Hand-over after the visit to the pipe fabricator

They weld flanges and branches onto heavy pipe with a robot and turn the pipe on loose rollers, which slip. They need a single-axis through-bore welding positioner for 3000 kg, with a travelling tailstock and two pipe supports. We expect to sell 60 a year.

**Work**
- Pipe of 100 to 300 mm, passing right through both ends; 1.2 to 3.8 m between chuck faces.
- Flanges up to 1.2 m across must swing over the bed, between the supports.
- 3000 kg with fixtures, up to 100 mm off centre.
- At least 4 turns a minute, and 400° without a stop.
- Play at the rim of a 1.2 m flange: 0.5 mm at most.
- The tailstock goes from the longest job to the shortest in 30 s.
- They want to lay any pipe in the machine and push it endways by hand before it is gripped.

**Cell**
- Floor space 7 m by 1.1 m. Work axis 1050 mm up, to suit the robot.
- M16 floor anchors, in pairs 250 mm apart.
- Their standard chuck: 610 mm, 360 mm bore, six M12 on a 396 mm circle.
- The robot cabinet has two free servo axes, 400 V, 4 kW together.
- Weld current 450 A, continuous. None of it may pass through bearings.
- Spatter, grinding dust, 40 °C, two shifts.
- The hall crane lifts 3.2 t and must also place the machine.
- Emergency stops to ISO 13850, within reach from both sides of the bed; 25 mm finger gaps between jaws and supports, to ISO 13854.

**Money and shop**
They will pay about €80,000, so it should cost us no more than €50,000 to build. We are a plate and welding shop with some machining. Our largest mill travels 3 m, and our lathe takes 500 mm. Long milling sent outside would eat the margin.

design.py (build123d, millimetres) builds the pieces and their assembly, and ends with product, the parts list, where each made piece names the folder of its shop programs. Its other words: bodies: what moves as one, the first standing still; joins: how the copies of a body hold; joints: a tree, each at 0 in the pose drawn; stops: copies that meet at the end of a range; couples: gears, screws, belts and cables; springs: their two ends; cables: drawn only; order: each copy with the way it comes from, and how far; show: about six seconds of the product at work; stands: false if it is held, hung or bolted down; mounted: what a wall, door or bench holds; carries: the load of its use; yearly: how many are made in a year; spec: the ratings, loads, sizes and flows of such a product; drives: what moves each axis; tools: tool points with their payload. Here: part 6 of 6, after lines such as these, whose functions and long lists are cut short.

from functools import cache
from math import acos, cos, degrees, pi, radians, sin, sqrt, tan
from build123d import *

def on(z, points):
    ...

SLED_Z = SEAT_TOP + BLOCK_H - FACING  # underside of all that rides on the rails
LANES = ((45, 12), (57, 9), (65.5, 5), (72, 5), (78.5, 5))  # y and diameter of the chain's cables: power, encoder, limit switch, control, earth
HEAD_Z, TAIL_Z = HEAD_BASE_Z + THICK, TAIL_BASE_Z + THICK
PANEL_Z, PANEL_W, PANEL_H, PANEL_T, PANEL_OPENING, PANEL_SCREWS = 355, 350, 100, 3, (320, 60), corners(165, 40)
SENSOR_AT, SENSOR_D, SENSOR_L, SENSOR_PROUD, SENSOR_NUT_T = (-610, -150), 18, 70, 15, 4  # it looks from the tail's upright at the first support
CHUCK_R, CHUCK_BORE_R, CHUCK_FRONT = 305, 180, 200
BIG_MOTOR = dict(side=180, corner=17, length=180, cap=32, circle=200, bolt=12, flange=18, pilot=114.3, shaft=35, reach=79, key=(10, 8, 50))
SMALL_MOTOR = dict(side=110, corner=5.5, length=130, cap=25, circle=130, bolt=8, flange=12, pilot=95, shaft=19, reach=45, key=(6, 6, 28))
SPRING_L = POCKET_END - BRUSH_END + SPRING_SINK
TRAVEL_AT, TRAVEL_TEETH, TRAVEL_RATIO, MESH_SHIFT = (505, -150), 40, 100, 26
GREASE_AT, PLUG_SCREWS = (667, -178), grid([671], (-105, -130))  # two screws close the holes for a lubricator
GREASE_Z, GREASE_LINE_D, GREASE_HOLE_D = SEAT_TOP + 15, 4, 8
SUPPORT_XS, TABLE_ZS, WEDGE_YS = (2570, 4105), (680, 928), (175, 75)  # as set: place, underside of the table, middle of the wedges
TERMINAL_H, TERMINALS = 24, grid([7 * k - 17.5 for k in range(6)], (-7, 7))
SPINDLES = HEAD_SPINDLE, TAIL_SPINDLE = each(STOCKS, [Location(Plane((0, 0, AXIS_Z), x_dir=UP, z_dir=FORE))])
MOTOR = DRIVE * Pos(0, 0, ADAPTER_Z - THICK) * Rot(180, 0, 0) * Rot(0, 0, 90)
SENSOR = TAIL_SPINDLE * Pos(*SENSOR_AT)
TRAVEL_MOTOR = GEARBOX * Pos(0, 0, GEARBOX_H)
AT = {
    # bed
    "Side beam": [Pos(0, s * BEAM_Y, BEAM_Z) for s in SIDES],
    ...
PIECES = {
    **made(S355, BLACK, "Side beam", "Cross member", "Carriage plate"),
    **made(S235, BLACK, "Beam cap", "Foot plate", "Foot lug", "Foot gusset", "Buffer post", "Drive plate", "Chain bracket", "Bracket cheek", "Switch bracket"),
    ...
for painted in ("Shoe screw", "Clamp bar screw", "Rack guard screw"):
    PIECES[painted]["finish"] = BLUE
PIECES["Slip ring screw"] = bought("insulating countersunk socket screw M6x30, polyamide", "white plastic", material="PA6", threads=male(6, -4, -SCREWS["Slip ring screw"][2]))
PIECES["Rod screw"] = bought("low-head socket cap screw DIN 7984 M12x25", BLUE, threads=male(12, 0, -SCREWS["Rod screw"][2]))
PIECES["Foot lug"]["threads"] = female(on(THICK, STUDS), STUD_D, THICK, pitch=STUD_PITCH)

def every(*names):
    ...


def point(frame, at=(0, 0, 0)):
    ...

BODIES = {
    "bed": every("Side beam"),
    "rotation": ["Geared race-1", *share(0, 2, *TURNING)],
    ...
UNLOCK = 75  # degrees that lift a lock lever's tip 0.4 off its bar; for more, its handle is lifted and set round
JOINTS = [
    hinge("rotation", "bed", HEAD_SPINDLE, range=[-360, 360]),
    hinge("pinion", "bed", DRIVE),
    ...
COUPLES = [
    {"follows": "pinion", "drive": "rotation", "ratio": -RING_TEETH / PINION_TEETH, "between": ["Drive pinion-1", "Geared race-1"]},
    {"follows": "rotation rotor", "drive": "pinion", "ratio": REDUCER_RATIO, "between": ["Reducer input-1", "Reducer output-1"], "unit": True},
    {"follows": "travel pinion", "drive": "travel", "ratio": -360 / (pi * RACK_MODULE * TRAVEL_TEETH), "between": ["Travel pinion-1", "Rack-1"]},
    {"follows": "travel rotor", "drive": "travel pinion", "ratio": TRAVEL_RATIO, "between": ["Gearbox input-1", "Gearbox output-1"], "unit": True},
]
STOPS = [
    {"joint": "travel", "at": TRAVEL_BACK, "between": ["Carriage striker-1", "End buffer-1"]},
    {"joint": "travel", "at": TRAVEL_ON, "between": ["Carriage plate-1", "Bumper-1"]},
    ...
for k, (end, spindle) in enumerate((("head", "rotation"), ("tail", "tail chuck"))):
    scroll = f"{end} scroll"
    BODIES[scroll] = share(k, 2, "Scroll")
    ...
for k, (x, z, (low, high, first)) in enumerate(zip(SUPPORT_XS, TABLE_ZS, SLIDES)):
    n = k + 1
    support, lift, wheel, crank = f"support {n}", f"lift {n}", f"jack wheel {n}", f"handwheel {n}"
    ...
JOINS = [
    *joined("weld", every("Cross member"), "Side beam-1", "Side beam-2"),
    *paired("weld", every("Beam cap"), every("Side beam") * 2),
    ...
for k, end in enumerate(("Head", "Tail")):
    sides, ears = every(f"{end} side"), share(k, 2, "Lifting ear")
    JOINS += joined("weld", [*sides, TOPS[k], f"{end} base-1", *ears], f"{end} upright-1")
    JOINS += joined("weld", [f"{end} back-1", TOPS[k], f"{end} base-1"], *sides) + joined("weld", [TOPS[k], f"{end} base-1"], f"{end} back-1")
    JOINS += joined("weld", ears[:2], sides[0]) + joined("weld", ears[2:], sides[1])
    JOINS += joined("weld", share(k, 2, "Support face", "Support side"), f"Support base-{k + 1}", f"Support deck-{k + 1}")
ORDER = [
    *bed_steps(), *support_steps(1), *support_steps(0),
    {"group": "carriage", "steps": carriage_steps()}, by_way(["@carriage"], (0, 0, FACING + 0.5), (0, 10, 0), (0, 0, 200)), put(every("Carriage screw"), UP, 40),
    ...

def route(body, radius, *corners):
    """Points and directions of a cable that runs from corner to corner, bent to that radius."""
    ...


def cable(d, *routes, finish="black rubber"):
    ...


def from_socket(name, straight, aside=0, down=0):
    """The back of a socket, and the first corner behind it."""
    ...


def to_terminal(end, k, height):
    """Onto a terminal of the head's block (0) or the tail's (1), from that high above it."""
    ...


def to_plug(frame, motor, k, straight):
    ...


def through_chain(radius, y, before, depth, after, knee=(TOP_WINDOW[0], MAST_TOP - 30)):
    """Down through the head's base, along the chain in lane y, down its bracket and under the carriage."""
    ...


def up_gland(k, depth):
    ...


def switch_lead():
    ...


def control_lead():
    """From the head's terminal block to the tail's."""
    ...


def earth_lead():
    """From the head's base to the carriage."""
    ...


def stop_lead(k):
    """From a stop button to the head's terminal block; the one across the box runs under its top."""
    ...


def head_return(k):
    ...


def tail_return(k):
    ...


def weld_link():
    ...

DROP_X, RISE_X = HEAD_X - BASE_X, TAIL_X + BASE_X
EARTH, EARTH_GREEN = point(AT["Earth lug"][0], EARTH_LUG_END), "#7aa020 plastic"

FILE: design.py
# The amplifiers, the 24 V supply and the safety relay stand in the robot's cabinet, each behind its breaker; all rails end at the socket panel.
# Each amplifier guards its motor against overload, and limits the peak to what the gearing bears.
#   400 V three-phase, axis 1 amplifier, 10 A rated, 20 A peak: rotation motor, by 4 x 2.5 mm2 from the rotation power socket
#   400 V three-phase, axis 2 amplifier, 3 A rated, 4.5 A peak: travel motor, by 4 x 1.5 mm2 from the travel power socket, through the chain
#   24 V, each amplifier's brake output, 1.2 A and 0.7 A: the brakes, by a pair in each motor cable
#   5 V, each amplifier's feedback port, 0.2 A: the absolute encoders, by a screened cable each
#   24 V, control supply, 0.5 A: signal socket to the head's terminal block, from there to the limit switch (backward overtravel input of axis 2),
#     and by the 3-core control cable to the tail's terminal block and the approach sensor (forward overtravel input)
#   24 V, safety relay, two channels: signal socket, head's terminal block, both stop buttons in series; it opens the drives' contactor and drops both brakes.
#     The stops of the robot's pendant, from which the tailstock is run, and of the cell's fence act on the same relay
#   Weld return, 500 A from either chuck, insulated from the frame all the way: chuck plate, its bolts, slip ring, two brushes,
#     2 x 50 mm2 from the head's or 2 x 95 mm2 from the tail's through the closed chain, busbar, 120 mm2 link, weld socket
#   Protective earth: 10 mm2 from the cabinet to the earth stud, whatever is plugged in; 6 mm2 from the head's base through the chain to the carriage;
#     4 mm2 from the rotation power socket to the head's base; each motor by the green core of its cable. Stud and lugs sit on bare steel;
#     the pedestals stand on bare seats and spacers, and serrated washers bond the chain bracket
CABLES = [
    cable(14, route("bed", 45, *from_socket("Rotation power", 81), *to_plug(MOTOR, BIG_MOTOR, 0, 60))),
    cable(9, route("bed", 30, *from_socket("Rotation encoder", 55), *to_plug(MOTOR, BIG_MOTOR, 1, 45))),
    cable(LANES[0][1], through_chain(38, LANES[0][0], [*from_socket("Travel power", 50), (DROP_X + 12, LANES[0][0], PANEL_Z)], 272, [*up_gland(2, 272), *to_plug(TRAVEL_MOTOR, SMALL_MOTOR, 0, 50)])),
    cable(LANES[1][1], through_chain(30, LANES[1][0], [*from_socket("Travel encoder", 65), (DROP_X, LANES[1][0], PANEL_Z)], 252, [*up_gland(5, 252), *to_plug(TRAVEL_MOTOR, SMALL_MOTOR, 1, 40)])),
    switch_lead(),
    control_lead(),
    cable(8, route("bed", 25, *from_socket("Signal", 40), *to_terminal(0, 0, PANEL_Z - HEAD_Z - TERMINAL_H))),
    *(stop_lead(k) for k in range(2)),
    cable(5, route("travel", 16, *(point(SENSOR, (0, 0, SENSOR_PROUD - SENSOR_L - z)) for z in (0, 35)), *to_terminal(1, 11, 66))),
    *(head_return(k) for k in range(2)),
    *(tail_return(k) for k in range(2)),
    weld_link(),
    earth_lead(),
    cable(4, route("bed", 13, *from_socket("Rotation power", 20, down=10), (EARTH[0] + 35, *EARTH[1:]), EARTH), finish=EARTH_GREEN),
    cable(GREASE_LINE_D, route("travel", 13, *on(SLED_Z - 6, [GREASE_AT]), *on(GREASE_Z, [GREASE_AT, (TRAVEL_AT[0] + 60, GREASE_AT[1])]))),
]

WORK_N = 3000 * 9.81
SET_UP = {f"lock {n}": UNLOCK for n in range(1, 5)}

product = {
    "name": "Single-axis through-bore welding positioner with travelling tailstock",
    "yearly": 60,
    "pieces": PIECES,
    "bodies": BODIES,
    "joins": JOINS,
    "joints": JOINTS,
    "stops": STOPS,
    "couples": COUPLES,
    "springs": [{"copy": copy, "from": [body, point(at)], "to": [body, point(at, (0, 0, SPRING_L))]}
                for copy, at, body in zip(every("Brush spring"), AT["Brush spring"], ("bed", "bed", "travel", "travel"))],
    "cables": CABLES,
    # Rotation: the reducer's 1568 N m rated and 3920 peak, times 2.5 and 0.97; 2000 rpm over 427.5.
    # Travel: the gearbox's 320 N m rated and 640 peak on a pitch radius of 60; 2000 rpm over 100.
    "drives": [
        {"joint": "rotation", "by": ["Rotation stator-1", "Rotation rotor-1"], "rated": 3800, "peak": 9500, "speed": 28, "brake": True},
        {"joint": "travel", "by": ["Travel stator-1", "Travel rotor-1"], "rated": 5000, "peak": 10000, "speed": 125, "brake": True},
    ],
    "tools": [{"on": "Chuck body-1", "at": point(HEAD_SPINDLE, (0, 100, CHUCK_FRONT + 50)), "payload_kg": 3000}],
    "order": ORDER,
    "show": [
        {"move": {"head scroll": 1800, "tail scroll": 1800, **SET_UP}, "seconds": 0.6},
        {"move": {"support 1": 1050, "lift 1": TABLE_ZS[1] - TABLE_ZS[0]}, "seconds": 1.1},
        {"move": {"travel": 1900, **dict.fromkeys(SET_UP, 0)}, "seconds": 1.6},
        {"move": {"head scroll": 0, "tail scroll": 0}, "seconds": 0.5},
        {"move": {"rotation": 360, "tail chuck": -360}, "seconds": 2.5, "steady": True},
    ],
    "carries": [{"on": every("Chuck body"), "newtons": WORK_N}, {"on": every("Ball"), "newtons": WORK_N}],
    "stands": False,
    "mounted": every("Foot plate"),
    "spec": {
        "grams": 2700000,
        "size": [6270, 970, 1410],
        "volts": 400,
        "watts": 4000,
        "loads": [{"joint": "rotation", "newton_metres": WORK_N * 0.1}],
        "work": [
            {"drive": "rotation", "by": "motor", "out": "rotation", "travel": 720, "newtons": WORK_N * 100, "rated": 3800000},
            {"drive": "travel", "by": "motor", "out": "travel", "travel": 3440, "newtons": 3000, "rated": 5000},
        ],
        "mates": [["Foot plate-1", "holes 250"], ["Chuck plate-1", "PCD 396"]],
    },
}
